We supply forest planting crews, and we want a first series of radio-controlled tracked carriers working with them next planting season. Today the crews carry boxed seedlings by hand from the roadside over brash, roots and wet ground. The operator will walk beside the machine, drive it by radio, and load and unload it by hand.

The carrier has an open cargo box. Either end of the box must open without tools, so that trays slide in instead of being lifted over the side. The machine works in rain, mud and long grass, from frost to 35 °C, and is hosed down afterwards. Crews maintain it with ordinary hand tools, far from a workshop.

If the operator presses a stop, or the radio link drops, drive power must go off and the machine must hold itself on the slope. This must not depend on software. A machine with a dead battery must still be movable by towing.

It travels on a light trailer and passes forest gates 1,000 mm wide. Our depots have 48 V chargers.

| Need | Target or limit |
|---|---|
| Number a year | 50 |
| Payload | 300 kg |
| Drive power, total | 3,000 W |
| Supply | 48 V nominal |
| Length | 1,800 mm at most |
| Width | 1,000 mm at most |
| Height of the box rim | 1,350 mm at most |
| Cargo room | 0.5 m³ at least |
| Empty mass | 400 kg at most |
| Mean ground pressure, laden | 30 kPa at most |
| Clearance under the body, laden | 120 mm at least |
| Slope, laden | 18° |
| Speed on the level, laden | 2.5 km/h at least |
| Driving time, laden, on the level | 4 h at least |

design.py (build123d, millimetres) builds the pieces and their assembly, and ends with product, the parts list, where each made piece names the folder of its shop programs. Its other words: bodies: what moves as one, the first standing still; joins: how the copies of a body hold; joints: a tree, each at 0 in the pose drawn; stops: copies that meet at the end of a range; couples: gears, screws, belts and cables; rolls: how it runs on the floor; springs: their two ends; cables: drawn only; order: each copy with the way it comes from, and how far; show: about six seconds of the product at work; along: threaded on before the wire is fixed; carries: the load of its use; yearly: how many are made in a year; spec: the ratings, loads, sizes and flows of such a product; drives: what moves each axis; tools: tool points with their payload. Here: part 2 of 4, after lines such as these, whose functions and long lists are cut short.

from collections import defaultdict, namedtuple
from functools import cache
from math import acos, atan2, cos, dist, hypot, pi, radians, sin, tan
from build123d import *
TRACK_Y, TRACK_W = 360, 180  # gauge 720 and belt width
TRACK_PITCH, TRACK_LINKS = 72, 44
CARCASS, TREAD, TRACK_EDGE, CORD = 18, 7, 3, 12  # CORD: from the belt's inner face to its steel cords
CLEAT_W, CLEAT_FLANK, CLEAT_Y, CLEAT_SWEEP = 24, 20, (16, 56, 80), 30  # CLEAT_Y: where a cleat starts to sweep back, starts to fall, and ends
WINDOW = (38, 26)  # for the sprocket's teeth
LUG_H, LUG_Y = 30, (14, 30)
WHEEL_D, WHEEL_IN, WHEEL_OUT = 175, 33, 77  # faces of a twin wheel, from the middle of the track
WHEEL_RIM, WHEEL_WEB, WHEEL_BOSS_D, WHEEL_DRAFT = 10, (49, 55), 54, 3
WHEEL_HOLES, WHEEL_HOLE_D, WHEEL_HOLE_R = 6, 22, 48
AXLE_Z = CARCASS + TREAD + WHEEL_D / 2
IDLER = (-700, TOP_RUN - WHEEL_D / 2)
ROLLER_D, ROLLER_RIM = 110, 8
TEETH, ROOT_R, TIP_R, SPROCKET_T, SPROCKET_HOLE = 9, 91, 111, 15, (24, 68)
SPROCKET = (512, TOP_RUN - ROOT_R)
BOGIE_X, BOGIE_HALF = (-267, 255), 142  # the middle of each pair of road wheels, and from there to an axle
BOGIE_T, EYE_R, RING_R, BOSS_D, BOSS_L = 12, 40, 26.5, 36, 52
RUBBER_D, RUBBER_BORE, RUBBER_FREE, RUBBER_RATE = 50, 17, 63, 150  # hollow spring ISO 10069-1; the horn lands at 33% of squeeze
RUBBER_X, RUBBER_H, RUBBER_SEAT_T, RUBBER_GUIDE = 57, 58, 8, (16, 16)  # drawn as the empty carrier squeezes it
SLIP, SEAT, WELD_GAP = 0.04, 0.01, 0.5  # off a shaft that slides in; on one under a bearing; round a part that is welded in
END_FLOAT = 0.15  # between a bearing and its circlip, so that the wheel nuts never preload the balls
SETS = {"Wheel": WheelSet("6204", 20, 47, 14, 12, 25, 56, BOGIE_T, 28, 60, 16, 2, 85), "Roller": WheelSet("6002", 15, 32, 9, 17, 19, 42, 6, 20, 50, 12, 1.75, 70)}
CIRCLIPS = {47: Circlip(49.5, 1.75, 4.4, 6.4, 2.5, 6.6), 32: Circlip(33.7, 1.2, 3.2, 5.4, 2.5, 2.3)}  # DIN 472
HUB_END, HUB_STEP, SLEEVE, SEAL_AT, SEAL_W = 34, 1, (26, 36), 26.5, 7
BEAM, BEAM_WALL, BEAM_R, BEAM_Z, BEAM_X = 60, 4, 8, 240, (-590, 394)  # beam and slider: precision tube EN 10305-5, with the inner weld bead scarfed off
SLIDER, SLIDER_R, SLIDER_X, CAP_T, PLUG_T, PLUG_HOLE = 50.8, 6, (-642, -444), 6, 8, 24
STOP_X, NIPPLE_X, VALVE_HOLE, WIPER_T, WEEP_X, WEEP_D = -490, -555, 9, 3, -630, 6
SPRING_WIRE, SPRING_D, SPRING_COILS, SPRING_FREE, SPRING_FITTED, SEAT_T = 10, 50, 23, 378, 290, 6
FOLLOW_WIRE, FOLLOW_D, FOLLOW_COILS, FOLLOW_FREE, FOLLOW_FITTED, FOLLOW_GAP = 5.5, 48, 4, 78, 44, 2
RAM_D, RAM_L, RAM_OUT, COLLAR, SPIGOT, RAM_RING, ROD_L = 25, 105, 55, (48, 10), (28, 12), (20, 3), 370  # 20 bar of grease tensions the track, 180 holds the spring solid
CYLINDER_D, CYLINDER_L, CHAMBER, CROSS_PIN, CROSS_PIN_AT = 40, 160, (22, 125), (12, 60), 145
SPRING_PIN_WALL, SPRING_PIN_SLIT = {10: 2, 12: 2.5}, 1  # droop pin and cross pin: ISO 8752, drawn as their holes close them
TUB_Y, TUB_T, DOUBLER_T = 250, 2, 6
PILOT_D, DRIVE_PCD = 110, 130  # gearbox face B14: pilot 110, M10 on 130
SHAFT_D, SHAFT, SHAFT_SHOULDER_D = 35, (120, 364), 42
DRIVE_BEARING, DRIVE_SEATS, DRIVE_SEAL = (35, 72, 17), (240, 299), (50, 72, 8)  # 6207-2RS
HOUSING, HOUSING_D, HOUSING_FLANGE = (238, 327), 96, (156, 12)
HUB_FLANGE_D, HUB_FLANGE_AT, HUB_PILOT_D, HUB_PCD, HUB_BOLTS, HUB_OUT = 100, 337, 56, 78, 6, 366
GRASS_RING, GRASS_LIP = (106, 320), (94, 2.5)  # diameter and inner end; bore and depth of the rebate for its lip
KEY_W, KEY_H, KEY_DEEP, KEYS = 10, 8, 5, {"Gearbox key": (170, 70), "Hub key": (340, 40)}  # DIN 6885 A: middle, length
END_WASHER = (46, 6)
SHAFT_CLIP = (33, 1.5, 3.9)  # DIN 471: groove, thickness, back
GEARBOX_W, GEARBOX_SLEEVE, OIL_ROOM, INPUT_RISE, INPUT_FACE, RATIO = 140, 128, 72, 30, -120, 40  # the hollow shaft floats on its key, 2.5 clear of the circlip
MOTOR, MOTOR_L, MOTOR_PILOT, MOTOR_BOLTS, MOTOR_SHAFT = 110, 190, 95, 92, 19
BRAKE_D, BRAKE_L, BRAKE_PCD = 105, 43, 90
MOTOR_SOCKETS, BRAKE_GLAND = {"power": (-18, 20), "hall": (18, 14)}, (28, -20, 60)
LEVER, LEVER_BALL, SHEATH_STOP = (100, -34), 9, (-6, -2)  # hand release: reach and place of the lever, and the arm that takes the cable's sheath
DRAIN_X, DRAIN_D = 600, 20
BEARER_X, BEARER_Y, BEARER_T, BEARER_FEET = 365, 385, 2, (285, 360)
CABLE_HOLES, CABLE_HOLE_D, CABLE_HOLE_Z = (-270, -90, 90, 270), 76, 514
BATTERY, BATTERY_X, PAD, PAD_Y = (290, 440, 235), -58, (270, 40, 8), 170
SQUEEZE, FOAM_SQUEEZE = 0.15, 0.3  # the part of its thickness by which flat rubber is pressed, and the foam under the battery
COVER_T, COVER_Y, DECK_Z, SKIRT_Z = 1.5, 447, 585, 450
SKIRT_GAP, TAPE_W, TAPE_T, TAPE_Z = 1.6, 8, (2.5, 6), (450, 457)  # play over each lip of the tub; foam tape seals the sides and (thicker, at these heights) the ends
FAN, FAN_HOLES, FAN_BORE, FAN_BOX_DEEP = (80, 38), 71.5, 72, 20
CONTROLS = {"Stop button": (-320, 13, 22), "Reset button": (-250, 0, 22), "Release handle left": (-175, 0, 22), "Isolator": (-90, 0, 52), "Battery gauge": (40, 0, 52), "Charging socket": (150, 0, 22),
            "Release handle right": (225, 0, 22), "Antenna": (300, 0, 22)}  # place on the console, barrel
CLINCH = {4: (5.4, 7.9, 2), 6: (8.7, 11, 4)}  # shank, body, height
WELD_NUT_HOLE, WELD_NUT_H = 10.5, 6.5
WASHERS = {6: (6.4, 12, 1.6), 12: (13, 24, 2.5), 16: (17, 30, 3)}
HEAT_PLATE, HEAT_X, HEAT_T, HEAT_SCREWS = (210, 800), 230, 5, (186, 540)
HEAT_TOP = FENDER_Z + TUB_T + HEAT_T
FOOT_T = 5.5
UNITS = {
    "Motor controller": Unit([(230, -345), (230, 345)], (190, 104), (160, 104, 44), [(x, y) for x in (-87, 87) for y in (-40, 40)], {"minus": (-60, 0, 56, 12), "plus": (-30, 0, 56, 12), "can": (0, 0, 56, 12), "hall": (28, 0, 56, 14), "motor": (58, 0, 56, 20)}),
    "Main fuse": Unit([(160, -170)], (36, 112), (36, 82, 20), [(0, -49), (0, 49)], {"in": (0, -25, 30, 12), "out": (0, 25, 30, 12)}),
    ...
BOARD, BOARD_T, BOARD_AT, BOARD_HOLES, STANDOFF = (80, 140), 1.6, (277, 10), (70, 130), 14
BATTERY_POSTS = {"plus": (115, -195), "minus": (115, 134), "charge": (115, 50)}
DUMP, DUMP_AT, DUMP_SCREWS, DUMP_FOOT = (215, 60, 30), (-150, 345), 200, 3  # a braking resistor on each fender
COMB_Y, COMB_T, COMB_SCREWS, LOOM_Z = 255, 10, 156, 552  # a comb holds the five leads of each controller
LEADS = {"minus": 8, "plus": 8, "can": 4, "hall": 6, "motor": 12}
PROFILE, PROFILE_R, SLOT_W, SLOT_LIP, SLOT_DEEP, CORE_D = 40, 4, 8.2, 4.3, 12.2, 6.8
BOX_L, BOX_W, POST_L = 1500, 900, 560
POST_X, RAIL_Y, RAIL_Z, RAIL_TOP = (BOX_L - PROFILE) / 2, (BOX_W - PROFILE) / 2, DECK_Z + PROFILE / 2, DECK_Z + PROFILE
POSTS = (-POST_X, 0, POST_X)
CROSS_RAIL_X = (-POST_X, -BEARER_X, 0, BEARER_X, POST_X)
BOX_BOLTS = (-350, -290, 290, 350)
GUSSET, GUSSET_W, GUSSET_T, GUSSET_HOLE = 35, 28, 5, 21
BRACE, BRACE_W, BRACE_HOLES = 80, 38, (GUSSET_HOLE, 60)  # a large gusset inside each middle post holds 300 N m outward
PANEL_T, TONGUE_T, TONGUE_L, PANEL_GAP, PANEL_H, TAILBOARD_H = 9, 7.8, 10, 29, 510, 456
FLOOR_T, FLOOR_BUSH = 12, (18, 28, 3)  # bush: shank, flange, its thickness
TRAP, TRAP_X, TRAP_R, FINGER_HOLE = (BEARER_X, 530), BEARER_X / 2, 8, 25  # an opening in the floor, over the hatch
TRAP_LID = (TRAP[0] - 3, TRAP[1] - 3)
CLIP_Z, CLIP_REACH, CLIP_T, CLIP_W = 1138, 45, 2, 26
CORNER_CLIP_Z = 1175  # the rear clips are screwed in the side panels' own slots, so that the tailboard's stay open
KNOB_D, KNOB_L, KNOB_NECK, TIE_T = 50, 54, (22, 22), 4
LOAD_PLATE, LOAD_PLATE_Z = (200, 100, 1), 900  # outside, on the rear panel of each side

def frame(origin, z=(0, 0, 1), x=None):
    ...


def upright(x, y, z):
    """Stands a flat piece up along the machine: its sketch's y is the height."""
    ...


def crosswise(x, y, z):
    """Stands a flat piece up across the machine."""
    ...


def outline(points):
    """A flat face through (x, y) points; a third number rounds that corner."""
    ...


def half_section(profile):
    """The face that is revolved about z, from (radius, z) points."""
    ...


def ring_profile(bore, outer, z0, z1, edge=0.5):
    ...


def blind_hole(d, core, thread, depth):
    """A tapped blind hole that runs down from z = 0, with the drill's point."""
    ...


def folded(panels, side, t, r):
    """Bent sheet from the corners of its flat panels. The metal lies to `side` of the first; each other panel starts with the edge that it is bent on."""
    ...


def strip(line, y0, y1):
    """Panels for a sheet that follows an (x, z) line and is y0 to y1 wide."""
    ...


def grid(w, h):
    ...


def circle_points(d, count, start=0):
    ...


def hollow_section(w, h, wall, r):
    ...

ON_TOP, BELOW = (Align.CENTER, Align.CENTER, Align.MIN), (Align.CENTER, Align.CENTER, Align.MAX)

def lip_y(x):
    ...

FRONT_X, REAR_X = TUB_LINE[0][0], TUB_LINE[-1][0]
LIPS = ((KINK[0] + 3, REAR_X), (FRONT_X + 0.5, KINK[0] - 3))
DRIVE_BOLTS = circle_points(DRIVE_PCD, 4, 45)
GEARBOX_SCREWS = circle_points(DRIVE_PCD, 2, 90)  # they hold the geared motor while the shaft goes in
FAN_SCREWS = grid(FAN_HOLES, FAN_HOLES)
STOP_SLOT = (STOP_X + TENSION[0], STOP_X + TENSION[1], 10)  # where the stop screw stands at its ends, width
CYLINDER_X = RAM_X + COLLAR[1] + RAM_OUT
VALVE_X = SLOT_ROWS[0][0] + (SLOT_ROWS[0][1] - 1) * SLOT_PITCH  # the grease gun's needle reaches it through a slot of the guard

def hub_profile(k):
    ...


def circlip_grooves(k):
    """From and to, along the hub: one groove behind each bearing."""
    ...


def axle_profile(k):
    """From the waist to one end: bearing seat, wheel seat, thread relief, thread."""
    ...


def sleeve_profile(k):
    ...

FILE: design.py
def wheel_profile(stock=0):
    """With stock: the casting, drafted from the middle of the web."""
    k, slope = SETS["Wheel"], tan(radians(WHEEL_DRAFT))
    r, rim, boss = WHEEL_D / 2, WHEEL_D / 2 - WHEEL_RIM, WHEEL_BOSS_D / 2

    def dish(web, face, boss_face):
        return [(boss - abs(boss_face - web) * slope, boss_face), (boss, web, 3), (rim, web, 4), (rim + abs(face - web) * slope, face)]

    inner, outer = dish(WHEEL_WEB[0], WHEEL_IN - stock, SLEEVE[1] - stock), dish(WHEEL_WEB[1], WHEEL_OUT + stock, k.boss_end + stock)[::-1]
    if stock:
        return [(0, SLEEVE[1] - stock), *inner, (r + stock, WHEEL_IN - stock), (r + stock + 1, sum(WHEEL_WEB) / 2), (r + stock, WHEEL_OUT + stock), *outer, (0, k.boss_end + stock)]
    bore = k.bore / 2
    return [(bore + 0.5, SLEEVE[1]), *inner, (r - 2, WHEEL_IN), (r, WHEEL_IN + 2), (r, WHEEL_OUT - 2), (r - 2, WHEEL_OUT), *outer, (bore + 0.5, k.boss_end), (bore, k.boss_end - 0.5), (bore, SLEEVE[1] + 0.5)]


def roller_profile():
    k, r = SETS["Roller"], ROLLER_D / 2
    bore, rim = k.bore / 2, r - ROLLER_RIM
    return [(bore + 0.5, SLEEVE[1]), (r - 2, SLEEVE[1]), (r, SLEEVE[1] + 2), (r, WHEEL_OUT - 2), (r - 2, WHEEL_OUT), (rim + 1, WHEEL_OUT), (rim, WHEEL_OUT - 1), (rim, k.boss_end + 4), (rim - 4, k.boss_end), (bore + 0.5, k.boss_end), (bore, k.boss_end - 0.5), (bore, SLEEVE[1] + 0.5)]


@cache
def make_hub(kind):
    """Bored straight through, so that both seats are in line."""
    k = SETS[kind]
    with BuildPart() as hub:
        revolve(half_section(hub_profile(k)), Axis.Z)
        for start, end in circlip_grooves(k):
            with Locations((0, 0, start)):
                Cylinder(CIRCLIPS[k.outer].groove / 2, end - start, align=ON_TOP, mode=Mode.SUBTRACT)
    return hub.part


@cache
def make_axle(kind):
    half = axle_profile(SETS[kind])
    with BuildPart() as axle:
        revolve(half_section([(r, -z) for r, z in half[::-1]] + half), Axis.Z)
    return axle.part


@cache
def make_sleeve(kind):
    with BuildPart() as sleeve:
        revolve(half_section(sleeve_profile(SETS[kind])), Axis.Z)
    return sleeve.part


@cache
def make_wheel():
    with BuildPart() as wheel:
        revolve(half_section(wheel_profile()), Axis.Z)
        with PolarLocations(WHEEL_HOLE_R, WHEEL_HOLES):
            Hole(WHEEL_HOLE_D / 2, 2 * WHEEL_OUT)
    return wheel.part


@cache
def make_roller():
    with BuildPart() as roller:
        revolve(half_section(roller_profile()), Axis.Z)
    return roller.part


# ================================================================ tensioner
ROD_HOLE, ROD_BORE, NOSE_D = (12, 10.2, 24, 30), 12.5, 32
RAM_END, VALVE_AT = COLLAR[1] + RAM_L, VALVE_X - CYLINDER_X
RING_GROOVE = (RAM_END - 12, RAM_END - 8)


def seat_profile():
    """The flange stands between the two springs; the slider lands on the nose."""
    bore, nose, flange, spigot, front, rear = ROD_BORE / 2, NOSE_D / 2, COLLAR[0] / 2, SPIGOT[0] / 2, FOLLOW_GAP - FOLLOW_FITTED, SEAT_T + SPIGOT[1]
    return [(bore, front), (nose - 1, front), (nose, front + 1), (nose, 0), (flange, 0), (flange, SEAT_T - 0.5), (flange - 0.5, SEAT_T), (spigot, SEAT_T), (spigot, rear - 1), (spigot - 1, rear), (bore, rear)]


def ram_profile():
    spigot, collar, ram = SPIGOT[0] / 2, COLLAR[0] / 2, (RAM_D - 2 * SLIP) / 2
    return [(0, -SPIGOT[1]), (spigot - 1, -SPIGOT[1]), (spigot, 1 - SPIGOT[1]), (spigot, 0), (collar, 0), (collar, COLLAR[1] - 0.5), (collar - 0.5, COLLAR[1]), (ram, COLLAR[1]), (ram, RAM_END - 2), (ram - 1, RAM_END), (0, RAM_END)]


def cylinder_profile():
    bore, outer, chamber, deep = RAM_D / 2, CYLINDER_D / 2, CHAMBER[0] / 2, CHAMBER[1]
    return [(bore + 1, 0), (outer - 1, 0), (outer, 1), (outer, CYLINDER_L - 1), (outer - 1, CYLINDER_L), (0, CYLINDER_L), (0, deep + chamber * tan(radians(20))), (chamber, deep), (chamber, RAM_L + 1), (bore, RAM_L + 1), (bore, 3)]


@cache
def make_slider():
    a, b, w = STOP_SLOT
    with BuildPart() as slider:
        extrude(Plane.YZ.offset(SLIDER_X[0]) * hollow_section(SLIDER, SLIDER, BEAM_WALL, SLIDER_R), SLIDER_X[1] - SLIDER_X[0])
        with BuildSketch(), Locations(((a + b) / 2, 0)):
            SlotOverall(b - a + 8, w)
        extrude(amount=SLIDER, mode=Mode.SUBTRACT)
        with Locations((WEEP_X, 0)):
            Cylinder(WEEP_D / 2, SLIDER, align=BELOW, mode=Mode.SUBTRACT)
    return slider.part


@cache
def make_slider_cap():
    with BuildPart() as cap:
        with BuildSketch():
            RectangleRounded(SLIDER + 7, SLIDER + 7, 6)
        extrude(amount=CAP_T)
    return cap.part


@cache
def make_idler_eye():
    x, z, half = SLIDER_X[0] - CAP_T - IDLER[0], BEAM_Z - IDLER[1], SLIDER / 2 - 1
    with BuildPart() as eye:
        with BuildSketch():
            Circle(EYE_R)
            add(outline([(0, -EYE_R), (x, z - half), (x, z + half), (EYE_R * cos(radians(30)), EYE_R * sin(radians(30)))]))
            Circle((SETS["Wheel"].hub_d + WELD_GAP) / 2, mode=Mode.SUBTRACT)
        extrude(amount=BOGIE_T / 2, both=True)
    return eye.part


@cache
def make_slider_plug():
    """Butt welded on the slider's end; the step round it takes the bead, which is ground flush."""
    with BuildPart() as plug:
        with BuildSketch():
            RectangleRounded(SLIDER - BEAM_WALL, SLIDER - BEAM_WALL, 4)
            Circle(PLUG_HOLE / 2, mode=Mode.SUBTRACT)
        extrude(amount=PLUG_T)
    return plug.part


@cache
def make_spring_seat():
    with BuildPart() as seat:
        revolve(half_section(seat_profile()), Axis.Z)
    return seat.part


@cache
def make_ram():
    """Its collar carries the recoil spring, which the rod cages."""
    with BuildPart() as ram:
        revolve(half_section(ram_profile()), Axis.Z)
        with Locations((0, 0, RING_GROOVE[0])):
            Cylinder(RAM_D, RING_GROOVE[1] - RING_GROOVE[0], align=ON_TOP, mode=Mode.SUBTRACT)
            Cylinder(RAM_RING[0] / 2, RING_GROOVE[1] - RING_GROOVE[0], align=ON_TOP)
        with Locations(frame((0, 0, -SPIGOT[1]), (0, 0, -1))):
            add(blind_hole(*ROD_HOLE), mode=Mode.SUBTRACT)
    return ram.part


@cache
def make_grease_cylinder():
    """Grease that is pumped in behind the ram pushes the idler out; the valve, slackened, lets it back."""
    with BuildPart() as cylinder:
        revolve(half_section(cylinder_profile()), Axis.Z)
        with Locations(frame((0, 0, VALVE_AT), (1, 0, 0))):
            Cylinder(8 / 2, CYLINDER_D, align=ON_TOP, mode=Mode.SUBTRACT)
        with Locations(frame((0, 0, CROSS_PIN_AT), (0, 1, 0))):
            Hole(CROSS_PIN[0] / 2)
    return cylinder.part


@cache
def make_spring(wire, outer, fitted):
    with BuildPart() as spring:
        Cylinder(outer / 2, fitted, align=ON_TOP)
        Hole(outer / 2 - wire, 2 * fitted)
    return spring.part


# ================================================================ final drive: z runs outward from the middle of the tub
SHOULDERS = (DRIVE_SEATS[0] + DRIVE_BEARING[2], DRIVE_SEATS[1])
HUB_IN, SPROCKET_IN = DRIVE_SEATS[1] + DRIVE_BEARING[2], TRACK_Y - SPROCKET_T / 2
END_HOLE = (12, 10.2, 28, 34)
KEYWAY_TO = SHAFT_D / 2 + 3.3
FLANGE_OUT, REBATE_AT = TUB_Y + HOUSING_FLANGE[1], SPROCKET_IN - GRASS_LIP[1]


def housing_profile():
    (a, b), seat, pilot, flange, body = HOUSING, DRIVE_BEARING[1] / 2 - SEAT, (PILOT_D - SLIP) / 2, HOUSING_FLANGE[0] / 2, HOUSING_D / 2
    return [(seat + 0.6, a), (pilot - 1, a), (pilot, a + 1), (pilot, TUB_Y), (flange, TUB_Y), (flange, FLANGE_OUT - 1), (flange - 1, FLANGE_OUT), (body + 4, FLANGE_OUT), (body, FLANGE_OUT + 4), (body, b - 1), (body - 1, b),
            (seat + 0.6, b), (seat, b - 1), (seat, SHOULDERS[1]), (seat - 4, SHOULDERS[1]), (seat - 4, SHOULDERS[0] + END_FLOAT), (seat, SHOULDERS[0] + END_FLOAT), (seat, a + 1)]


def shaft_profile():
    (a, b), seat, slip, top = SHAFT, (SHAFT_D + SEAT) / 2, (SHAFT_D - SLIP) / 2, SHAFT_SHOULDER_D / 2
    return [(0, a), (slip - 1, a), (slip, a + 1), (slip, CLIP_GROOVE[0]), (seat, DRIVE_SEATS[0]), (seat, SHOULDERS[0]), (top, SHOULDERS[0]), (top, SHOULDERS[1]), (seat, SHOULDERS[1]), (seat, HUB_IN), (slip, HUB_IN + 1), (slip, b - 1), (slip - 1, b), (0, b)]


def sprocket_hub_profile():
    bore, land, flange, pilot = SHAFT_D / 2, DRIVE_SEAL[0] / 2, HUB_FLANGE_D / 2 + 0.025, (HUB_PILOT_D - 0.15) / 2
    return [(bore + 0.5, HUB_IN), (land - 0.6, HUB_IN), (land, HUB_IN + 1), (land, HUB_FLANGE_AT), (flange - 0.6, HUB_FLANGE_AT), (flange, HUB_FLANGE_AT + 1),
            (flange, REBATE_AT - 0.5), (flange - 0.5, REBATE_AT), (GRASS_LIP[0] / 2, REBATE_AT), (GRASS_LIP[0] / 2, SPROCKET_IN), (pilot, SPROCKET_IN), (pilot, HUB_OUT - 1), (pilot - 1, HUB_OUT), (bore + 0.5, HUB_OUT), (bore, HUB_OUT - 0.5), (bore, HUB_IN + 0.5)]


def grass_ring_profile():
    """0.05 tight on the hub's flange; its lip is clamped under the sprocket."""
    a, b, lip, z0, z1 = HUB_FLANGE_D / 2, GRASS_RING[0] / 2, GRASS_LIP[0] / 2 + 0.3, GRASS_RING[1], SPROCKET_IN
    return [(a + 0.5, z0), (b - 0.5, z0), (b, z0 + 0.5), (b, z1 - 0.5), (b - 0.5, z1), (lip + 0.3, z1), (lip, z1 - 0.3), (lip, REBATE_AT), (a, REBATE_AT), (a, z0 + 0.5)]


HUB_SCREWS = circle_points(HUB_PCD, HUB_BOLTS, 30)
HEAD_HOLES, HEAD_HOLE_D = circle_points(DRIVE_PCD, 2), 17  # over the heads of the gearbox's own screws, which clock the housing
CLIP_GROOVE = (DRIVE_SEATS[0] - SHAFT_CLIP[1] - 0.1, DRIVE_SEATS[0])


@cache
def make_bearing_housing():
    with BuildPart() as housing:
        revolve(half_section(housing_profile()), Axis.Z)
        for holes, d in ((DRIVE_BOLTS, 11), (HEAD_HOLES, HEAD_HOLE_D)):
            with Locations((0, 0, FLANGE_OUT)), Locations(*holes):
                Hole(d / 2)
    return housing.part


@cache
def make_drive_shaft():
    with BuildPart() as shaft:
        revolve(half_section(shaft_profile()), Axis.Z)
        for middle, length in KEYS.values():
            with BuildSketch(Plane((SHAFT_D / 2 - KEY_DEEP, 0, middle), x_dir=(0, 0, 1), z_dir=(1, 0, 0))):
                SlotOverall(length, KEY_W)
            extrude(amount=KEY_H, mode=Mode.SUBTRACT)
        with Locations((0, 0, CLIP_GROOVE[0])):
            Cylinder(SHAFT_D, CLIP_GROOVE[1] - CLIP_GROOVE[0], align=ON_TOP, mode=Mode.SUBTRACT)
            Cylinder(SHAFT_CLIP[0] / 2, CLIP_GROOVE[1] - CLIP_GROOVE[0], align=ON_TOP)
        with Locations((0, 0, SHAFT[1])):
            add(blind_hole(*END_HOLE), mode=Mode.SUBTRACT)
    return shaft.part


@cache
def make_sprocket_hub():
    with BuildPart() as hub:
        revolve(half_section(sprocket_hub_profile()), Axis.Z)
        with Locations((0, 0, HUB_IN)):
            Box(KEYWAY_TO, KEY_W, HUB_OUT - HUB_IN, align=(Align.MIN, Align.CENTER, Align.MIN), mode=Mode.SUBTRACT)
        with Locations((0, 0, SPROCKET_IN)), Locations(*HUB_SCREWS):
            Hole(8 / 2)
    return hub.part


@cache
def make_grass_ring():
    with BuildPart() as ring:
        revolve(half_section(grass_ring_profile()), Axis.Z)
    return ring.part


@cache
def make_sprocket():
    """Its teeth stand in the track's windows and drive the steel bars between them."""
    with BuildPart() as sprocket:
        with BuildSketch() as blank:
            Circle(ROOT_R)
            with PolarLocations(0, TEETH):
                add(outline([(ROOT_R - 8, -16), (TIP_R, -6, 4), (TIP_R, 6, 4), (ROOT_R - 8, 16)]))
            fillet([v for v in blank.vertices() if abs(hypot(v.X, v.Y) - ROOT_R) < 0.01], 5)
            Circle(HUB_PILOT_D / 2, mode=Mode.SUBTRACT)
            with PolarLocations(SPROCKET_HOLE[1], TEETH):
                Circle(SPROCKET_HOLE[0] / 2, mode=Mode.SUBTRACT)
            with Locations(*HUB_SCREWS):
                Circle(9 / 2, mode=Mode.SUBTRACT)
        extrude(amount=SPROCKET_T)
    return sprocket.part


@cache
def make_end_washer():
    with BuildPart() as washer:
        with BuildSketch():
            Circle(END_WASHER[0] / 2)
            Circle(13 / 2, mode=Mode.SUBTRACT)
        extrude(amount=END_WASHER[1])
    return washer.part


# ================================================================ cargo box
def quarter_turns(points):
    return [(round(p[0] * cos(a) - p[1] * sin(a), 6), round(p[0] * sin(a) + p[1] * cos(a), 6), *p[2:]) for a in (0, pi / 2, pi, 3 * pi / 2) for p in points]


FACE = PROFILE / 2
SLOT_SIDE = [(SLOT_W / 2, FACE), (SLOT_W / 2, FACE - SLOT_LIP), (6.5, FACE - SLOT_LIP), (6.5, FACE - 2), (10.2, FACE - 2), (10.2, 11.8), (6.2, FACE - SLOT_DEEP)]
PROFILE_OUTLINE = quarter_turns([(FACE, FACE, PROFILE_R), *SLOT_SIDE, *[(-x, y) for x, y in SLOT_SIDE[::-1]]])
PROFILE_VOIDS = [quarter_turns([(12, 12, 1), (18.2, 12, 1), (18.2, 18.2, 2.2), (12, 18.2, 1)])[4 * k:4 * k + 4] for k in range(4)]
CROSS_RAIL_L, RAIL_THREAD, KEY_HOLE = BOX_W - 2 * PROFILE, 25, 7
SIDE_PANEL_L, END_PANEL_L = POST_X - PROFILE + 2 * TONGUE_L, CROSS_RAIL_L + 2 * TONGUE_L
REBATE_W, PANEL_NOTCH = TONGUE_L + 2, (TONGUE_L + GUSSET_T + 4, GUSSET - PANEL_GAP)
CLIP_HOLE = (POST_X / 2 - CLIP_REACH, CLIP_Z - RAIL_TOP - PANEL_GAP)
CLIP_STEP = FACE + TONGUE_T / 2 - PANEL_T
FLOOR_BOLTS = [(e * BEARER_X, y) for e in (-1, 1) for y in BOX_BOLTS]
BUSH_R, BUSH_RIM = FLOOR_BUSH[0] / 2, FLOOR_BUSH[1] / 2
FLOOR_BUSH_PROFILE = [(5, 0), (BUSH_R - 0.5, 0), (BUSH_R, 0.5), (BUSH_R, FLOOR_T), (BUSH_RIM, FLOOR_T), (BUSH_RIM, FLOOR_T + FLOOR_BUSH[2] - 1), (BUSH_RIM - 1, FLOOR_T + FLOOR_BUSH[2]), (4.8, FLOOR_T + FLOOR_BUSH[2]), (4.5, FLOOR_T + FLOOR_BUSH[2] - 0.3), (4.5, 0.5)]
KNOB_HOLE = (8, 6.8, 20, 25)
KNOB_PROFILE = [(0, 0), (KNOB_NECK[0] / 2 - 0.5, 0), (KNOB_NECK[0] / 2, 0.5), (KNOB_NECK[0] / 2, KNOB_NECK[1] - 6), (KNOB_D / 2 - 4, KNOB_NECK[1] + 2), (KNOB_D / 2, KNOB_NECK[1] + 6), (KNOB_D / 2, KNOB_L - 5), (KNOB_D / 2 - 5, KNOB_L), (0, KNOB_L)]


@cache
def profile_section():
    return outline(PROFILE_OUTLINE) - [outline(void) for void in PROFILE_VOIDS] - Face(Wire.make_circle(CORE_D / 2))


@cache
def make_long_rail():
    """The holes let a key through to the screws of the cross rails and the posts."""
    with BuildPart() as rail:
        extrude(profile_section(), BOX_L / 2, both=True)
        with Locations(*[frame((0, 0, x), (1, 0, 0)) for x in CROSS_RAIL_X], *[frame((0, 0, x), (0, 1, 0)) for x in POSTS]):
            Cylinder(KEY_HOLE / 2, PROFILE, mode=Mode.SUBTRACT)
    return rail.part


@cache
def make_cross_rail(bolted=False):
    with BuildPart() as rail:
        extrude(profile_section(), CROSS_RAIL_L / 2, both=True)
        with Locations((0, 0, -CROSS_RAIL_L / 2), (0, 0, CROSS_RAIL_L / 2)):
            Cylinder(8 / 2, 2 * RAIL_THREAD, mode=Mode.SUBTRACT)
        if bolted:
            with Locations(*[frame((0, 0, y), (1, 0, 0)) for y in BOX_BOLTS]):
                Cylinder(9 / 2, PROFILE, mode=Mode.SUBTRACT)
    return rail.part


@cache
def make_post():
    with BuildPart() as post:
        extrude(profile_section(), POST_L)
        Cylinder(8 / 2, RAIL_THREAD, align=ON_TOP, mode=Mode.SUBTRACT)
    return post.part


def panel_outline(length, height):
    """The notches stand on the gussets."""
    x, (w, h) = length / 2, PANEL_NOTCH
    half = [(x - w, 0), (x - w, h, 3.5), (x, h), (x, height)]
    return half + [(-p[0], *p[1:]) for p in half[::-1]]


def panel(length, height, holes=()):
    """Outer face at z = 0; both ends are rebated to a tongue for slot 8."""
    with BuildPart() as board:
        extrude(outline(panel_outline(length, height)), PANEL_T)
        with Locations((-length / 2, height / 2, TONGUE_T), (length / 2, height / 2, TONGUE_T)):
            Box(2 * REBATE_W, height, PANEL_T, align=ON_TOP, mode=Mode.SUBTRACT)
        for hole in holes:
            with Locations(hole):
                Hole(6.5 / 2)
    return board.part


@cache
def make_left_panel():
    return panel(SIDE_PANEL_L, PANEL_H, [(-CLIP_HOLE[0], CLIP_HOLE[1])])


@cache
def make_right_panel():
    return mirror(make_left_panel(), Plane.YZ)


@cache
def make_headboard():
    return panel(END_PANEL_L, PANEL_H)


@cache
def make_tailboard():
    return panel(END_PANEL_L, TAILBOARD_H)


def floor_outline():
    x, y = POST_X - FACE - 1, RAIL_Y - FACE - 1
    corner = [(POST_X + 12, y - GUSSET - 1), (x, y - GUSSET - 1, 8), (x, y), (BRACE_W / 2 + 4, y), (BRACE_W / 2 + 4, y - BRACE - 3, 8)]
    half = corner + [(-p[0], *p[1:]) for p in corner[::-1]]
    return half + [(-p[0], -p[1], *p[2:]) for p in half]


@cache
def make_floor():
    with BuildPart() as floor:
        extrude(outline(floor_outline()), FLOOR_T)
        with BuildSketch(), Locations((TRAP_X, 0)):
            RectangleRounded(*TRAP, TRAP_R)
        extrude(amount=FLOOR_T, mode=Mode.SUBTRACT)
        with Locations(*FLOOR_BOLTS):
            Hole(BUSH_R + 0.5)
    return floor.part


@cache
def make_floor_lid():
    """Lies on two cross rails; lifted out, it leaves the hatch free."""
    with BuildPart() as lid:
        with BuildSketch():
            RectangleRounded(*TRAP_LID, TRAP_R)
            Circle(FINGER_HOLE / 2, mode=Mode.SUBTRACT)
        extrude(amount=FLOOR_T)
    return lid.part


@cache
def make_floor_bush():
    """Takes a box bolt's force through the plywood, which would creep under it."""
    with BuildPart() as bush:
        revolve(half_section(FLOOR_BUSH_PROFILE), Axis.Z)
    return bush.part


@cache
def make_panel_clip():
    with BuildPart() as clip:
        add(folded(strip([(-13, 0), (FACE + 3, 0), (FACE + 3, -CLIP_STEP), (CLIP_REACH + 12, -CLIP_STEP)], -CLIP_W / 2, CLIP_W / 2), (0, 0, 1), CLIP_T, CLIP_T))
        ends = clip.edges().filter_by(Axis.Z).group_by(Axis.X)
        fillet(ends[0] + ends[-1], 4)
        for x, d in ((0, 9), (CLIP_REACH, 6.6)):
            with Locations((x, 0)):
                Hole(d / 2)
    return clip.part


CORNER_CLIP_Y = PANEL_T - TONGUE_T / 2 + 5.2  # it lies on a plain M6 nut


@cache
def make_left_corner_clip():
    """Origin on the post's front face, at its screw."""
    x, y, z = FACE - CLIP_REACH, CORNER_CLIP_Y, CLIP_Z - CORNER_CLIP_Z
    leg = [(u, y, v) for u, v in ((-CLIP_T, 9), (-CLIP_T, -9), (-10, -9), (-10, z - 12), (x - 12, z - 12), (x - 12, z + 12), (-22, -9), (-14, 9))]
    tab = [leg[0], leg[1], (-CLIP_T, -10, -9), (-CLIP_T, -10, 9)]
    with BuildPart() as clip:
        add(folded([leg, tab], (0, 1, 0), CLIP_T, CLIP_T))
        fillet(clip.edges().filter_by(Axis.Y).group_by(Axis.Z)[0] + clip.edges().filter_by(Axis.X).group_by(Axis.Y)[0], 4)
        for at, d in ((crosswise(0, 0, 0), 8.5), (upright(x, y, z), 6.6)):
            with Locations(at):
                Cylinder(d / 2, 4 * CLIP_T, mode=Mode.SUBTRACT)
    return clip.part


@cache
def make_right_corner_clip():
    return mirror(make_left_corner_clip(), Plane.XZ)


@cache
def make_tie_bar():
    """Keeps the rear posts from spreading; it lifts off its studs when the knobs are undone."""
    with BuildPart() as bar:
        with BuildSketch():
            RectangleRounded(BOX_W - 4, PROFILE, 5)
            with Locations((-RAIL_Y, 0), (RAIL_Y, 0)):
                Circle(9 / 2, mode=Mode.SUBTRACT)
        extrude(amount=TIE_T)
    return bar.part


@cache
def make_load_plate():
    """Its print isn't drawn."""
    with BuildPart() as plate:
        with BuildSketch():
            RectangleRounded(*LOAD_PLATE[:2], 6)
        extrude(amount=LOAD_PLATE[2])
    return plate.part


@cache
def make_knob():
    with BuildPart() as knob:
        revolve(half_section(KNOB_PROFILE), Axis.Z)
        with Locations(frame((0, 0, 0), (0, 0, -1))):
            add(blind_hole(*KNOB_HOLE), mode=Mode.SUBTRACT)
    return knob.part


# ================================================================ electrics
UNIT_SCREWS = [(x + u - HEAT_X, y + v) for unit in UNITS.values() for x, y in unit.places for u, v in unit.holes] + grid(COMB_SCREWS, 2 * COMB_Y)
STANDOFFS, STANDOFF_D = [(BOARD_AT[0] - HEAT_X + u, BOARD_AT[1] + v) for u, v in grid(*BOARD_HOLES)], 4.2


@cache
def make_heat_plate():
    """Carries the electrics and leads the controllers' heat into the fenders."""
    with BuildPart() as plate:
        with BuildSketch():
            RectangleRounded(*HEAT_PLATE, 8)
            for holes, d in ((grid(*HEAT_SCREWS), 7), (UNIT_SCREWS, 4), (STANDOFFS, STANDOFF_D)):
                with Locations(*holes):
                    Circle(d / 2, mode=Mode.SUBTRACT)
        extrude(amount=HEAT_T)
    return plate.part


@cache
def make_cable_comb():
    """Each lead snaps into its keyhole, and a tie through the hole below locks it."""
    foot, leg, z = COMB_SCREWS / 2 + 6, COMB_SCREWS / 2 - 6, LOOM_Z - HEAT_TOP
    half = [(leg - 14, z - 22, 10), (leg - 14, 0), (foot, 0), (foot, FOOT_T), (leg, FOOT_T, 1.5), (leg, z + 8, 4)]
    with BuildPart() as comb:
        with BuildSketch(Plane.XZ):
            add(outline(half + [(-p[0], *p[1:]) for p in half[::-1]]))
            for name, d in LEADS.items():
                with Locations((UNITS["Motor controller"].posts[name][0], z)):
                    Circle(d / 2 + 0.2, mode=Mode.SUBTRACT)
                    Rectangle(0.8 * d, 10, align=(Align.CENTER, Align.MIN), mode=Mode.SUBTRACT)
                    with Locations((0, -14)):
                        Circle(8 / 2, mode=Mode.SUBTRACT)
        extrude(amount=COMB_T / 2, both=True)
        with Locations((-COMB_SCREWS / 2, 0), (COMB_SCREWS / 2, 0)):
            Hole(4.5 / 2)
    return comb.part


@cache
def make_control_board():
    with BuildPart() as board:
        with BuildSketch():
            Rectangle(*BOARD)
            with Locations(*grid(*BOARD_HOLES)):
                Circle(3.2 / 2, mode=Mode.SUBTRACT)
        extrude(amount=BOARD_T)
    return board.part


# ================================================================ bought units
TRACK_WHEELS = [(SPROCKET, ROOT_R), ((BOGIE_X[1] + BOGIE_HALF, AXLE_Z), WHEEL_D / 2), ((BOGIE_X[0] - BOGIE_HALF, AXLE_Z), WHEEL_D / 2), (IDLER, WHEEL_D / 2)]
BARS = [link + 0.5 for link in range(TRACK_LINKS)]


def track_line(offset):
    """The loop at that distance from the belt's inner face, from the top of the sprocket backward: an arc and a straight for each wheel."""
    normals = [atan2(b[1] - a[1], b[0] - a[0]) + acos((ra - rb) / dist(a, b)) for (a, ra), (b, rb) in zip(TRACK_WHEELS, TRACK_WHEELS[1:] + TRACK_WHEELS[:1])]
    point = lambda k, angle: Vector(*TRACK_WHEELS[k][0]) + Vector(cos(angle), sin(angle)) * (TRACK_WHEELS[k][1] + offset)
    edges = []
    for k in range(4):
        a, b = normals[k - 1], normals[k]
        edges += [Edge.make_three_point_arc(point(k, a), point(k, a - (a - b) % (2 * pi) / 2), point(k, b)), Edge.make_line(point(k, b), point((k + 1) % 4, b))]
    return edges


@cache
def cord_line():
    return track_line(CORD)


def track_place(link):
    """A place on the cord line, counted in links: x along the belt, y across it, z out of it."""
    run = link * sum(e.length for e in cord_line()) / TRACK_LINKS
    for edge in cord_line():
        if run <= edge.length:
            way = edge.tangent_at(run / edge.length)
            return frame(edge.position_at(run / edge.length), (-way.Y, way.X, 0), way)
        run -= edge.length


def belt(inner, outer, half):
    """The loop between two distances from the belt's inner face."""
    return Solid.extrude(Pos(0, 0, -half) * Face(Wire(track_line(outer)), [Wire(track_line(inner))]), (0, 0, 2 * half))


def make_tread():
    """A chevron over each steel bar; its wings fall away to the carcass, short of the belt's smooth edges."""
    (middle, shoulder, tip), crown, root = CLEAT_Y, CLEAT_W / 2, CLEAT_W / 2 + (CARCASS + TREAD) * tan(radians(CLEAT_FLANK))
    section = Plane.XZ * outline([(-root, -CORD), (root, -CORD), (crown, CARCASS + TREAD - CORD + 1), (-crown, CARCASS + TREAD - CORD + 1)])
    wing = Solid.extrude(Pos(0, middle) * section, (-CLEAT_SWEEP, tip - middle + 1, 0))
    cleat = Solid.extrude(Pos(0, -middle) * section, (0, 2 * middle, 0)).fuse(wing, wing.mirror(Plane.XZ))
    with BuildPart() as tread:
        add(belt(CARCASS - 2, CARCASS + TREAD, tip))
        for face in tread.faces().filter_by(Axis.Z):
            chamfer(face.outer_wire().edges(), TREAD - 1, tip - shoulder, reference=face)
        with Locations(*map(track_place, BARS)):
            add(cleat, mode=Mode.INTERSECT)
    return tread.part


@cache
def make_track():
    lug = Solid.extrude(Plane.XZ * outline([(-16, 4 - CORD), (16, 4 - CORD), (6, -CORD - LUG_H), (-6, -CORD - LUG_H)]), (0, LUG_Y[1] - LUG_Y[0], 0))
    tread = make_tread()
    with BuildPart() as track:
        add(belt(0, CARCASS, TRACK_W / 2))
        chamfer([edge for face in track.faces().filter_by(Axis.Z) for edge in face.edges()], TRACK_EDGE)
        add(tread)
        with Locations(*map(track_place, range(TRACK_LINKS))):
            Box(*WINDOW, 2 * CARCASS, mode=Mode.SUBTRACT)
        with Locations(*map(track_place, BARS)), Locations((0, LUG_Y[0], 0), (0, -LUG_Y[1], 0)):
            add(lug)
    return track.part


GEARBOX_HOLES = [((x, e * GEARBOX_W / 2, z), (0, e, 0)) for e in (-1, 1) for x, z in DRIVE_BOLTS + GEARBOX_SCREWS]
MOTOR_HOLES, BRAKE_HOLES = grid(MOTOR_BOLTS, MOTOR_BOLTS), circle_points(BRAKE_PCD, 3, 30)
INPUT = frame((INPUT_FACE, 0, INPUT_RISE), (1, 0, 0), (0, 1, 0))  # the motor's face on the gearbox: z into the gearbox, y up

@cache
def make_gearbox_case():
    with BuildPart() as case:
        with BuildSketch(Plane.XZ), Locations((0, 6)):
            RectangleRounded(170, 182, 35)
        extrude(amount=GEARBOX_W / 2 - 10, both=True)
        with Locations(upright(0, 0, 0)):
            Cylinder(HOUSING_FLANGE[0] / 2, GEARBOX_W)
        with Locations(*[(x, 0, 97) for x in range(-45, 46, 15)]):
            Box(4, GEARBOX_W - 30, 14)  # cooling ribs
        with Locations(INPUT):
            Box(MOTOR, MOTOR, 14, align=ON_TOP)
            Cylinder(48, 45, align=ON_TOP)
            Cylinder(MOTOR_PILOT / 2, 4, align=ON_TOP, mode=Mode.SUBTRACT)
            Cylinder(17.55, 92, align=ON_TOP, mode=Mode.SUBTRACT)
            with Locations((0, 0, 26)):
                Cylinder(27.55, 12.1, mode=Mode.SUBTRACT)  # seat of the input bearing
            with Locations(*MOTOR_HOLES):
                Cylinder(8 / 2, 14, align=ON_TOP, mode=Mode.SUBTRACT)
        with Locations(upright(0, 0, 0)):
            Cylinder(25.05, GEARBOX_W, mode=Mode.SUBTRACT)
            Cylinder(66, OIL_ROOM, mode=Mode.SUBTRACT)
        with Locations(*[frame((0, e * GEARBOX_W / 2, 0), (0, e, 0)) for e in (-1, 1)]):
            Cylinder(PILOT_D / 2, 5, align=BELOW, mode=Mode.SUBTRACT)
        with Locations(*[frame(*hole) for hole in GEARBOX_HOLES]):
            Cylinder(10 / 2, 20, align=BELOW, mode=Mode.SUBTRACT)
    return case.part


@cache
def make_gearbox_output():
    """Hollow shaft and crown wheel; its shoulders locate it between the gearbox's own bearings."""
    with BuildPart() as sleeve:
        Cylinder(25, GEARBOX_SLEEVE)
        Cylinder(30, OIL_ROOM - 0.1)
        with Locations((0, 0, 16)):
            Cylinder(62, 16, align=ON_TOP)
        Hole(SHAFT_D / 2)
        Box(KEYWAY_TO, KEY_W, GEARBOX_SLEEVE, align=(Align.MIN, Align.CENTER, Align.CENTER), mode=Mode.SUBTRACT)
    return sleeve.part


@cache
def make_gearbox_input():
    """Hollow input, its bearing and the pinion."""
    with BuildPart() as pinion:
        revolve(half_section([(MOTOR_SHAFT / 2, 5), (17.5, 5), (17.5, 20), (27.5, 20), (27.5, 32), (17.5, 32), (17.5, 52), (15, 52), (15, 90), (0, 90), (0, 44), (MOTOR_SHAFT / 2, 44)]), Axis.Z)
        Box(MOTOR_SHAFT / 2 + 2.8, 6, 44, align=(Align.MIN, Align.CENTER, Align.MIN), mode=Mode.SUBTRACT)
    return pinion.part


ROTOR_PROFILE = [(0, 40), (MOTOR_SHAFT / 2 - 1, 40), (MOTOR_SHAFT / 2 - 0.01, 39), (MOTOR_SHAFT / 2 - 0.01, 3), (12.5, 3), (12.5, -35), (30, -35), (30, -150), (10, -150), (10, -MOTOR_L), (7.5, -MOTOR_L), (7.5, -MOTOR_L - 22), (0, -MOTOR_L - 22)]
SOCKET_Z, SOCKET_TOP = -30, MOTOR / 2 + 22


@cache
def make_motor_stator():
    with BuildPart() as motor:
        with BuildSketch():
            RectangleRounded(MOTOR, MOTOR, 8)
            with Locations(*MOTOR_HOLES):
                Circle(9 / 2, mode=Mode.SUBTRACT)
        extrude(amount=-12)
        with BuildSketch() as body:
            Rectangle(MOTOR, MOTOR)
            chamfer(body.vertices(), 30)
        extrude(amount=-MOTOR_L)
        with Locations((0, 0, -50)), PolarLocations(MOTOR / 2, 4), GridLocations(0, 9, 1, 5):
            Box(12, 5, MOTOR_L - 65, align=BELOW, mode=Mode.SUBTRACT)  # between the cooling ribs
        Cylinder((MOTOR_PILOT - SLIP) / 2, 3, align=ON_TOP)
        for x, d in MOTOR_SOCKETS.values():  # keyed round plugs
            with Locations(frame((x, 0, SOCKET_Z), (0, 1, 0))):
                Cylinder(d / 2, SOCKET_TOP, align=ON_TOP)
        revolve(half_section([(0, 3), (12.55, 3), (12.55, -32), (30.5, -32), (30.5, -153), (10.05, -153), (10.05, -MOTOR_L), (0, -MOTOR_L)]), Axis.Z, mode=Mode.SUBTRACT)
        with Locations((0, 0, -MOTOR_L)), Locations(*BRAKE_HOLES):
            Cylinder(5 / 2, 12, align=ON_TOP, mode=Mode.SUBTRACT)
    return motor.part


@cache
def make_motor_rotor():
    with BuildPart() as rotor:
        revolve(half_section(ROTOR_PROFILE), Axis.Z)
        with Locations((0, 0, 8)):
            Box(MOTOR_SHAFT / 2 + 2.5, 6, 28, align=(Align.MIN, Align.CENTER, Align.MIN))  # key 6 x 6
        with Locations((0, 0, -MOTOR_L - 20)):
            Box(9.5, 5, 18, align=(Align.MIN, Align.CENTER, Align.MIN))  # key 5 x 5
    return rotor.part


@cache
def make_brake_body():
    """Magnet, springs and armature, with the lever that frees it when a cable draws it toward the arm."""
    with BuildPart() as brake:
        Cylinder(BRAKE_D / 2, BRAKE_L, align=BELOW)
        with Locations(frame((BRAKE_GLAND[0], 0, BRAKE_GLAND[1]), (0, 1, 0))):
            Cylinder(5, BRAKE_GLAND[2], align=ON_TOP)
        with Locations(frame((0, 0, LEVER[1]), (0, 1, 0))):
            Cylinder(4, LEVER[0], align=ON_TOP)
            with Locations((0, 0, LEVER[0])):
                Sphere(LEVER_BALL)
        with BuildSketch(Plane.XY.offset(SHEATH_STOP[0])):
            Rectangle(16, LEVER[0] + 8, align=(Align.CENTER, Align.MIN))
            with Locations((0, LEVER[0])):
                Circle(3 / 2, mode=Mode.SUBTRACT)
        extrude(amount=SHEATH_STOP[1] - SHEATH_STOP[0])
        Cylinder(39, 9.2, align=BELOW, mode=Mode.SUBTRACT)
        Hole(14.1)
        with Locations(*BRAKE_HOLES):
            Hole(5.5 / 2)
    return brake.part


@cache
def make_brake_disc():
    with BuildPart() as disc:
        revolve(half_section([(7.5, 0), (38, 0), (38, -9), (14, -9), (14, -21), (7.5, -21)]), Axis.Z)
        Box(9.8, 5, 21, align=(Align.MIN, Align.CENTER, Align.MAX), mode=Mode.SUBTRACT)
    return disc.part


POST_H = 14


@cache
def make_battery():
    with BuildPart() as battery:
        Box(*BATTERY, align=ON_TOP)
        fillet(battery.edges().filter_by(Axis.Z), 10)
        with Locations((0, 0, BATTERY[2])), Locations(*BATTERY_POSTS.values()):
            Cylinder(10, POST_H, align=ON_TOP)
    return battery.part


@cache
def make_unit(name):
    """A cased unit on a foot plate, with its terminals and keyed plugs on top."""
    unit = UNITS[name]
    with BuildPart() as case:
        with BuildSketch():
            RectangleRounded(*unit.base, 4)
            with Locations(*unit.holes):
                Circle(4.5 / 2, mode=Mode.SUBTRACT)
        extrude(amount=FOOT_T)
        with BuildSketch():
            Circle(unit.body[0] / 2) if name == "Contactor" else RectangleRounded(*unit.body[:2], 4)
        extrude(amount=unit.body[2])
        if name == "Motor controller":
            with Locations(*[(0, e * y, unit.body[2]) for e in (-1, 1) for y in (20, 29, 38, 47)]):
                Box(unit.body[0], 5, 16, mode=Mode.SUBTRACT)
        for x, y, height, d in unit.posts.values():
            with Locations((x, y)):
                Cylinder(d / 2, height, align=ON_TOP)
    return case.part


@cache
def make_dump_resistor():
    with BuildPart() as resistor:
        Box(DUMP[0], DUMP[1] - 20, DUMP_FOOT, align=ON_TOP)
        Box(DUMP_SCREWS - 20, *DUMP[1:], align=ON_TOP)
        with Locations((0, 0, DUMP[2])), GridLocations(0, 8, 1, 6):
            Box(DUMP[0], 4, 6, mode=Mode.SUBTRACT)
        with Locations((-DUMP_SCREWS / 2, 0), (DUMP_SCREWS / 2, 0)):
            Hole(6.6 / 2)
    return resistor.part


@cache
def make_fan():
    """Frame, with the motor hub and the finger guard on its struts; the blades aren't drawn."""
    with BuildPart() as fan:
        with BuildSketch(Plane.XY.offset(FAN[1])):
            for r in (33, 26):
                Circle(r)
                Circle(r - 2, mode=Mode.SUBTRACT)
            with PolarLocations(0, 2, 0, 180):
                Rectangle(FAN[0] - 2, 3)
        extrude(amount=-3)
        with BuildSketch():
            RectangleRounded(FAN[0], FAN[0], 4)
            Circle(FAN[0] / 2 - 2, mode=Mode.SUBTRACT)
            with Locations(*FAN_SCREWS):
                Circle(4.5 / 2, mode=Mode.SUBTRACT)
            Circle(19)
        extrude(amount=FAN[1])
    return fan.part


BARREL_L, STUDS, PANEL_GASKET = 42, {"in": 12, "out": -12}, (3.5, 1)  # gasket: width, thickness
ON_GASKET = Pos(0, 0, PANEL_GASKET[1] * (1 - SQUEEZE))
PIECE_OF = {name: name.removesuffix(" left").removesuffix(" right") for name in CONTROLS}
BARRELS = {PIECE_OF[name]: barrel for name, (_, _, barrel) in CONTROLS.items()}
HEADS = {
    "Stop button": [(15, 0), (15, 12), (10, 14), (10, 24), (20, 26), (20, 34, 4), (10, 41, 12), (0, 41)],
    "Reset button": [(14.5, 0), (14.5, 9), (11, 10), (11, 12), (0, 12)],
    "Release handle": [(15, 0), (15, 6), (6, 8), (6, 24), (0, 24)],
    "Isolator": [(33, 0), (33, 6), (24, 12), (0, 12)],
    "Battery gauge": [(30, 0), (30, 4), (27, 6), (24, 6), (24, 4), (0, 4)],
    "Charging socket": [(15, 0), (15, 4), (13, 4), (13, 22, 2), (0, 22)],
    "Antenna": [(22, 0), (22, 10), (16, 18), (14, 45, 6), (0, 45)],
}


@cache
def make_control(name):
    """A threaded barrel that goes through the console, and its head."""
    r = BARRELS[name] / 2
    with BuildPart() as control:
        revolve(half_section([(0, -BARREL_L), (r - 1, -BARREL_L), (r, 1 - BARREL_L), (r, 0), *HEADS[name]]), Axis.Z)
        if name == "Release handle":
            with Locations(crosswise(0, 0, 27)):
                Cylinder(7, 50)
        if name == "Isolator":
            Box(12, 54, 30, align=ON_TOP)
            with Locations(*[(x, 0, -BARREL_L) for x in STUDS.values()]):
                Cylinder(6, 14, align=BELOW)
    return control.part


@cache
def make_panel_nut(d):
    with BuildPart() as nut:
        with BuildSketch():
            RegularPolygon(d / 2 + 4, 6 if d < 30 else 8, major_radius=False)
            Circle(d / 2, mode=Mode.SUBTRACT)
        extrude(amount=6)
    return nut.part


def make_panel_gasket(d):
    return make_ring(d, d + 2 * PANEL_GASKET[0], PANEL_GASKET[1])


@cache
def make_grommet():
    r, t = CABLE_HOLE_D / 2, BEARER_T / 2
    with BuildPart() as grommet:
        revolve(half_section([(r - 4, -4, 1.5), (r + 1.5, -4), (r + 1.5, -t), (r, -t), (r, t), (r + 3, t), (r + 3, 4), (r - 4, 4, 1.5)]), Axis.Z)
    return grommet.part


@cache
def make_drain_plug():
    r = DRAIN_D / 2
    with BuildPart() as plug:
        revolve(half_section([(0, -2), (r + 3, -2, 1), (r + 3, 0), (r, 0), (r, TUB_T), (r + 1.5, TUB_T), (r - 1, TUB_T + 3), (r - 3, TUB_T + 3), (r - 3, 0), (0, 0)]), Axis.Z)
        Box(r + 2, 1, 8, mode=Mode.SUBTRACT)  # its lips open outward
    return plug.part


@cache
def make_gusset(leg, width, holes):
    with BuildPart() as gusset:
        extrude(Plane.XZ * outline([(0, 0), (leg, 0), (leg, GUSSET_T), (GUSSET_T, leg), (0, leg)]), width / 2, both=True)
        with Locations((GUSSET_T, 0, GUSSET_T)):
            Box(leg, width - 6, leg, align=(Align.MIN, Align.CENTER, Align.MIN), mode=Mode.SUBTRACT)
        for hole in holes:
            with Locations(Pos(hole, 0, 0), frame((0, 0, hole), (1, 0, 0))):
                Cylinder(8.5 / 2, 2 * GUSSET_T, mode=Mode.SUBTRACT)
    return gusset.part


@cache
def make_slot_nut():
    with BuildPart() as nut:
        extrude(Plane.YZ * outline([(-9.5, 0), (-9.5, -3.5), (-7, -6), (7, -6), (9.5, -3.5), (9.5, 0)]), 10, both=True)
        Hole(8 / 2)
    return nut.part


EYE_SHANK = 70


@cache
def make_lashing_eye():
    with BuildPart() as eye:
        revolve(half_section([(0, -EYE_SHANK), (3.4, -EYE_SHANK), (4, 0.6 - EYE_SHANK), (4, 0), (10, 0), (10, 4), (6, 8), (0, 8)]), Axis.Z)
        with Locations(upright(0, 0, 19)):
            Torus(14, 4)
    return eye.part


@cache
def make_rubber_spring():
    """It stands over the seat's spigot, and its top bears on the beam."""
    with BuildPart() as spring:
        revolve(half_section(ring_profile(RUBBER_BORE, RUBBER_D, 0, RUBBER_H, 1)), Axis.Z)
    return spring.part


@cache
def make_grease_nipple():
    with BuildPart() as nipple:
        revolve(half_section([(0, -5.5), (3, -5.5), (3, 4), (2.2, 6), (3.2, 8), (2, 10.5), (0, 10.5)]), Axis.Z)
        with BuildSketch():
            RegularPolygon(4, 6, major_radius=False)
        extrude(amount=3)
    return nipple.part


VALVE_L, VALVE_THREAD = 19, 9


@cache
def make_grease_valve():
    """A ball valve under a funnel nipple; its taper thread seals in the cylinder."""
    with BuildPart() as valve:
        with BuildSketch():
            RegularPolygon(11 / 2, 6, major_radius=False)
        extrude(amount=5)
        Cylinder(8 / 2, VALVE_L, align=BELOW)
        with Locations((0, 0, 5)):
            CounterSinkHole(1, 3, counter_sink_angle=90)
    return valve.part


@cache
def make_o_ring(bore, cord):
    with BuildPart() as ring:
        Torus((bore + cord) / 2, cord / 2)
    return ring.part


@cache
def make_dowel(d, length):
    with BuildPart() as dowel:
        Cylinder(d / 2, length, align=ON_TOP)
        chamfer(dowel.edges().filter_by(GeomType.CIRCLE), 0.1 * d)
    return dowel.part


@cache
def make_spring_pin(d, length):
    with BuildPart() as pin:
        add(make_dowel(d, length))
        Hole(d / 2 - SPRING_PIN_WALL[d], length)
        Box(d, SPRING_PIN_SLIT, length, align=(Align.MAX, Align.CENTER, Align.MIN), mode=Mode.SUBTRACT)
    return pin.part


# length and thickness
TAPES = {"Side seal": (LIPS[0][1] - LIPS[0][0], TAPE_T[0]), "Cheek seal": (LIPS[1][1] - LIPS[1][0], TAPE_T[0]), "Front seal": (2 * round(lip_y(FRONT_X)) - 4, TAPE_T[1]), "Rear seal": (2 * COVER_Y - 6, TAPE_T[1])}


@cache
def make_tape(name):
    """At its free thickness; the cover squeezes it by about a third."""
    with BuildPart() as tape:
        Box(TAPES[name][0], TAPE_W, TAPES[name][1], align=ON_TOP)
    return tape.part


@cache
def make_shaft_circlip():
    groove, thickness, back = SHAFT_CLIP
    with BuildPart() as ring:
        with BuildSketch():
            with Locations((-back / 4, 0)):
                Circle(groove / 2 + 0.75 * back)
            with PolarLocations(groove / 2 + 2.8, 2, -12, 48):
                Circle(3)
                Circle(2.5 / 2, mode=Mode.SUBTRACT)
            Circle(groove / 2, mode=Mode.SUBTRACT)
            Rectangle(groove, 3, align=(Align.MIN, Align.CENTER), mode=Mode.SUBTRACT)
        extrude(amount=-thickness)
    return ring.part


@cache
def make_key(name):
    with BuildPart() as key:
        with BuildSketch():
            SlotOverall(KEYS[name][1], KEY_W)
        extrude(amount=KEY_H)
    return key.part


@cache
def make_ring(bore, outer, width):
    """A washer, stand-off or lip seal, standing on z = 0."""
    with BuildPart() as ring:
        with BuildSketch():
            Circle(outer / 2)
            Circle(bore / 2, mode=Mode.SUBTRACT)
        extrude(amount=width)
    return ring.part


@cache
def make_circlip(bore):
    clip = CIRCLIPS[bore]
    r, eye = clip.groove / 2, clip.groove / 2 - 0.55 * clip.lug
    with BuildPart() as ring:
        with BuildSketch():
            Circle(r)
            with Locations((clip.back / 4, 0)):
                Circle(r - 0.75 * clip.back, mode=Mode.SUBTRACT)
            with PolarLocations(eye, 2, -25, 100):
                Circle(0.5 * clip.lug)
                Circle(clip.eye / 2, mode=Mode.SUBTRACT)
            add(outline([(0, 0), *[(2 * r * cos(a), 2 * r * sin(a)) for a in (-radians(25) + 0.4 * clip.lug / eye, radians(25) - 0.4 * clip.lug / eye)]]), mode=Mode.SUBTRACT)
        extrude(amount=-clip.thickness)
    return ring.part


def make_inner_ring(bore, outer, width):
    return make_ring(bore, bore + 0.32 * (outer - bore), width)


@cache
def make_outer_ring(bore, outer, width):
    """With its balls and shields."""
    a, b = (bore + 0.32 * (outer - bore)) / 2 + 0.05, (bore + 0.7 * (outer - bore)) / 2
    with BuildPart() as ring:
        revolve(half_section([(a, 0.3), (b, 0.3), (b, 0), (outer / 2, 0), (outer / 2, width), (b, width), (b, width - 0.3), (a, width - 0.3)]), Axis.Z)
    return ring.part


CAP_HEADS = {3: (5.5, 2.5), 4: (7, 3), 5: (8.5, 4), 6: (10, 5), 8: (13, 6), 10: (16, 8), 12: (18, 10)}  # ISO 4762: head, key
BUTTON_HEADS = {4: (7.6, 2.2, 2.5), 6: (10.5, 3.3, 4), 8: (14, 4.4, 5)}  # ISO 7380: head, height, key
NUTS = {6: (10, 5.2, 7), 12: (18, 10.8, 14.4), 16: (24, 14.8, 19.6)}  # across flats, height, with its insert
HEX_HEADS = {12: 7.5}  # ISO 4017: height


def screw(d, length, head, key):
    top, tip = head[-1][1], min(0.12 * d, 0.6)
    with BuildPart() as bolt:
        revolve(half_section([(0, -length), (d / 2 - tip, -length), (d / 2, tip - length), (d / 2, 0), *head, (0, top)]), Axis.Z)
        with BuildSketch(Plane.XY.offset(top)):
            RegularPolygon(key / 2, 6, major_radius=False)
        extrude(amount=-0.55 * top, mode=Mode.SUBTRACT)
    return bolt.part


@cache
def make_cap_screw(d, length):
    head, key = CAP_HEADS[d]
    return screw(d, length, [(head / 2, 0), (head / 2, 0.9 * d), (head / 2 - 0.09 * d, d)], key)


@cache
def make_button_screw(d, length):
    head, height, key = BUTTON_HEADS[d]
    return screw(d, length, [(head / 2, 0), (head / 2, 0.15 * height), (0.45 * head, 0.4 * height), (0.22 * head, height)], key)


@cache
def make_hex_bolt(d, length):
    with BuildPart() as bolt:
        Cylinder(d / 2, length, align=BELOW)
        chamfer(bolt.edges().sort_by(Axis.Z)[0], 0.6)
        with BuildSketch():
            RegularPolygon(NUTS[d][0] / 2, 6, major_radius=False)
        extrude(amount=HEX_HEADS[d])
    return bolt.part


@cache
def make_nut(d, lock=False):
    flats, height, insert = NUTS[d]
    with BuildPart() as nut:
        with BuildSketch():
            RegularPolygon(flats / 2, 6, major_radius=False)
        extrude(amount=height)
        if lock:
            revolve(half_section([(0, height), (0.47 * flats, height), (0.4 * flats, insert), (0, insert)]), Axis.Z)
        Hole(d / 2, 2 * insert)
    return nut.part


@cache
def make_weld_nut():
    with BuildPart() as nut:
        with BuildSketch():
            RegularPolygon(7, 6, major_radius=False)
        extrude(amount=WELD_NUT_H)
        Cylinder(WELD_NUT_HOLE / 2 - 0.1, 1.2, align=BELOW)
        Cylinder(8 / 2, 20, mode=Mode.SUBTRACT)
    return nut.part


@cache
def make_clinch_nut(d):
    shank, body, height = CLINCH[d]
    with BuildPart() as nut:
        revolve(half_section([(d / 2, -0.9), (shank / 2, -0.9), (shank / 2, 0), (body / 2, 0), (body / 2, height), (d / 2, height)]), Axis.Z)
    return nut.part


@cache
def make_rod(d, length):
    with BuildPart() as rod:
        revolve(half_section([(0, -length), (d / 2 - 0.6, -length), (d / 2, 0.6 - length), (d / 2, 0), (0, 0)]), Axis.Z)
    return rod.part


# ================================================================ where every copy stands, and how it gets there
PLACES, BODIES = defaultdict(list), defaultdict(list, frame=[])
JOINS, JOINTS, STOPS, COUPLES, SPRINGS, DRIVES, GROUPS = [], [], [], [], [], [], []
UP, DOWN, FORE, AFT, FLIP = (0, 0, 1), (0, 0, -1), (-1, 0, 0), (1, 0, 0), Rot(180, 0, 0)
SIDES = {-1: "left", 1: "right"}
ROLL_AXIS = [0, -1, 0]  # a wheel that turns about this rolls forward


def place(piece, at=Location(), body="frame"):
    PLACES[piece].append(at)
    BODIES[body].append(name := f"{piece}-{len(PLACES[piece])}")
    return name


def join(kind, piece, *others):
    JOINS.extend([piece, other, kind] for other in others)


def put(copies, way=None, travel=60):
    step = {"put": [copies] if isinstance(copies, str) else list(copies)}
    return step | ({"from": [round(v, 6) for v in way], "travel": travel} if way else {})


def group(name, steps):
    GROUPS.append({"group": name, "steps": steps})
    return "@" + name


def z_of(at):
    return Plane(at).z_dir


def fit(piece, places, travel=60, body="frame"):
    """Places copies that all come in along their own z, and gives the step."""
    return put([place(piece, at, body) for at in places], z_of(places[0]), travel)


def fix(kind, piece, sheet, places):
    """Small pieces that are pressed, welded or glued to a larger one."""
    step = fit(piece, places, 25)
    join(kind, sheet, *step["put"])
    return step


def hinge(name, on, at, axis=ROLL_AXIS, **more):
    JOINTS.append({"name": name, "type": "hinge", "on": on, "moves": name, "at": list(at), "axis": list(axis), **more})


def wheel_set(kind, name, centre, s, carrier, plate):
    """Hub, bearings, axle and twin wheels. Gives the welding step, the fitting steps and both wheels."""
    k, ends = SETS[kind], (-s, s)
    along = lambda e, z: frame(Vector(centre) + Vector(0, e * z, 0), (0, e, 0), (1, 0, 0))
    hub, axle = place(f"{kind} hub", along(s, 0), carrier), place(f"{kind} axle", along(s, 0), name)
    join("weld", plate, hub)
    clips, bearings, steps, wheels = [], [], [], []
    for e in ends:
        way = (0, e, 0)
        clips.append(fit(f"{kind} circlip", [along(e, k.shoulder - END_FLOAT)], 40, carrier))
        join("snap", hub, *clips[-1]["put"])
        inner, outer = place(f"Inner ring {k.bearing}", along(e, k.shoulder), name), place(f"Outer ring {k.bearing}", along(e, k.shoulder), carrier)
        seal = place(f"{kind} seal", along(e, SEAL_AT), carrier)
        join("press", axle, inner)
        join("press", hub, seal)
        wheels.append(place(kind, along(e, 0), name))
        bearings.append(put([inner, outer], way, 80))
        steps += [put(seal, way, 70), fit(f"{kind} sleeve", [along(e, SLEEVE[0])], 70, name), put(wheels[-1], way, 70),
                  fit(f"Washer M{k.thread}", [along(e, k.boss_end)], 40, name), fit(f"Lock nut M{k.thread}", [along(e, k.boss_end + WASHERS[k.thread][2])], 40, name)]
    hinge(name, carrier, centre)
    if kind == "Roller":  # the outrigger's flange stands behind the inner roller, so it is lowered in first and the axle goes through it
        bearings[:1], steps = [bearings[0], *steps[:2], put(wheels[0], UP, 120)], steps[3:]
    return put(hub, (0, s, 0), 80), [*clips, *bearings[:-1], put(axle, (0, s, 0), 130), bearings[-1], *steps], wheels
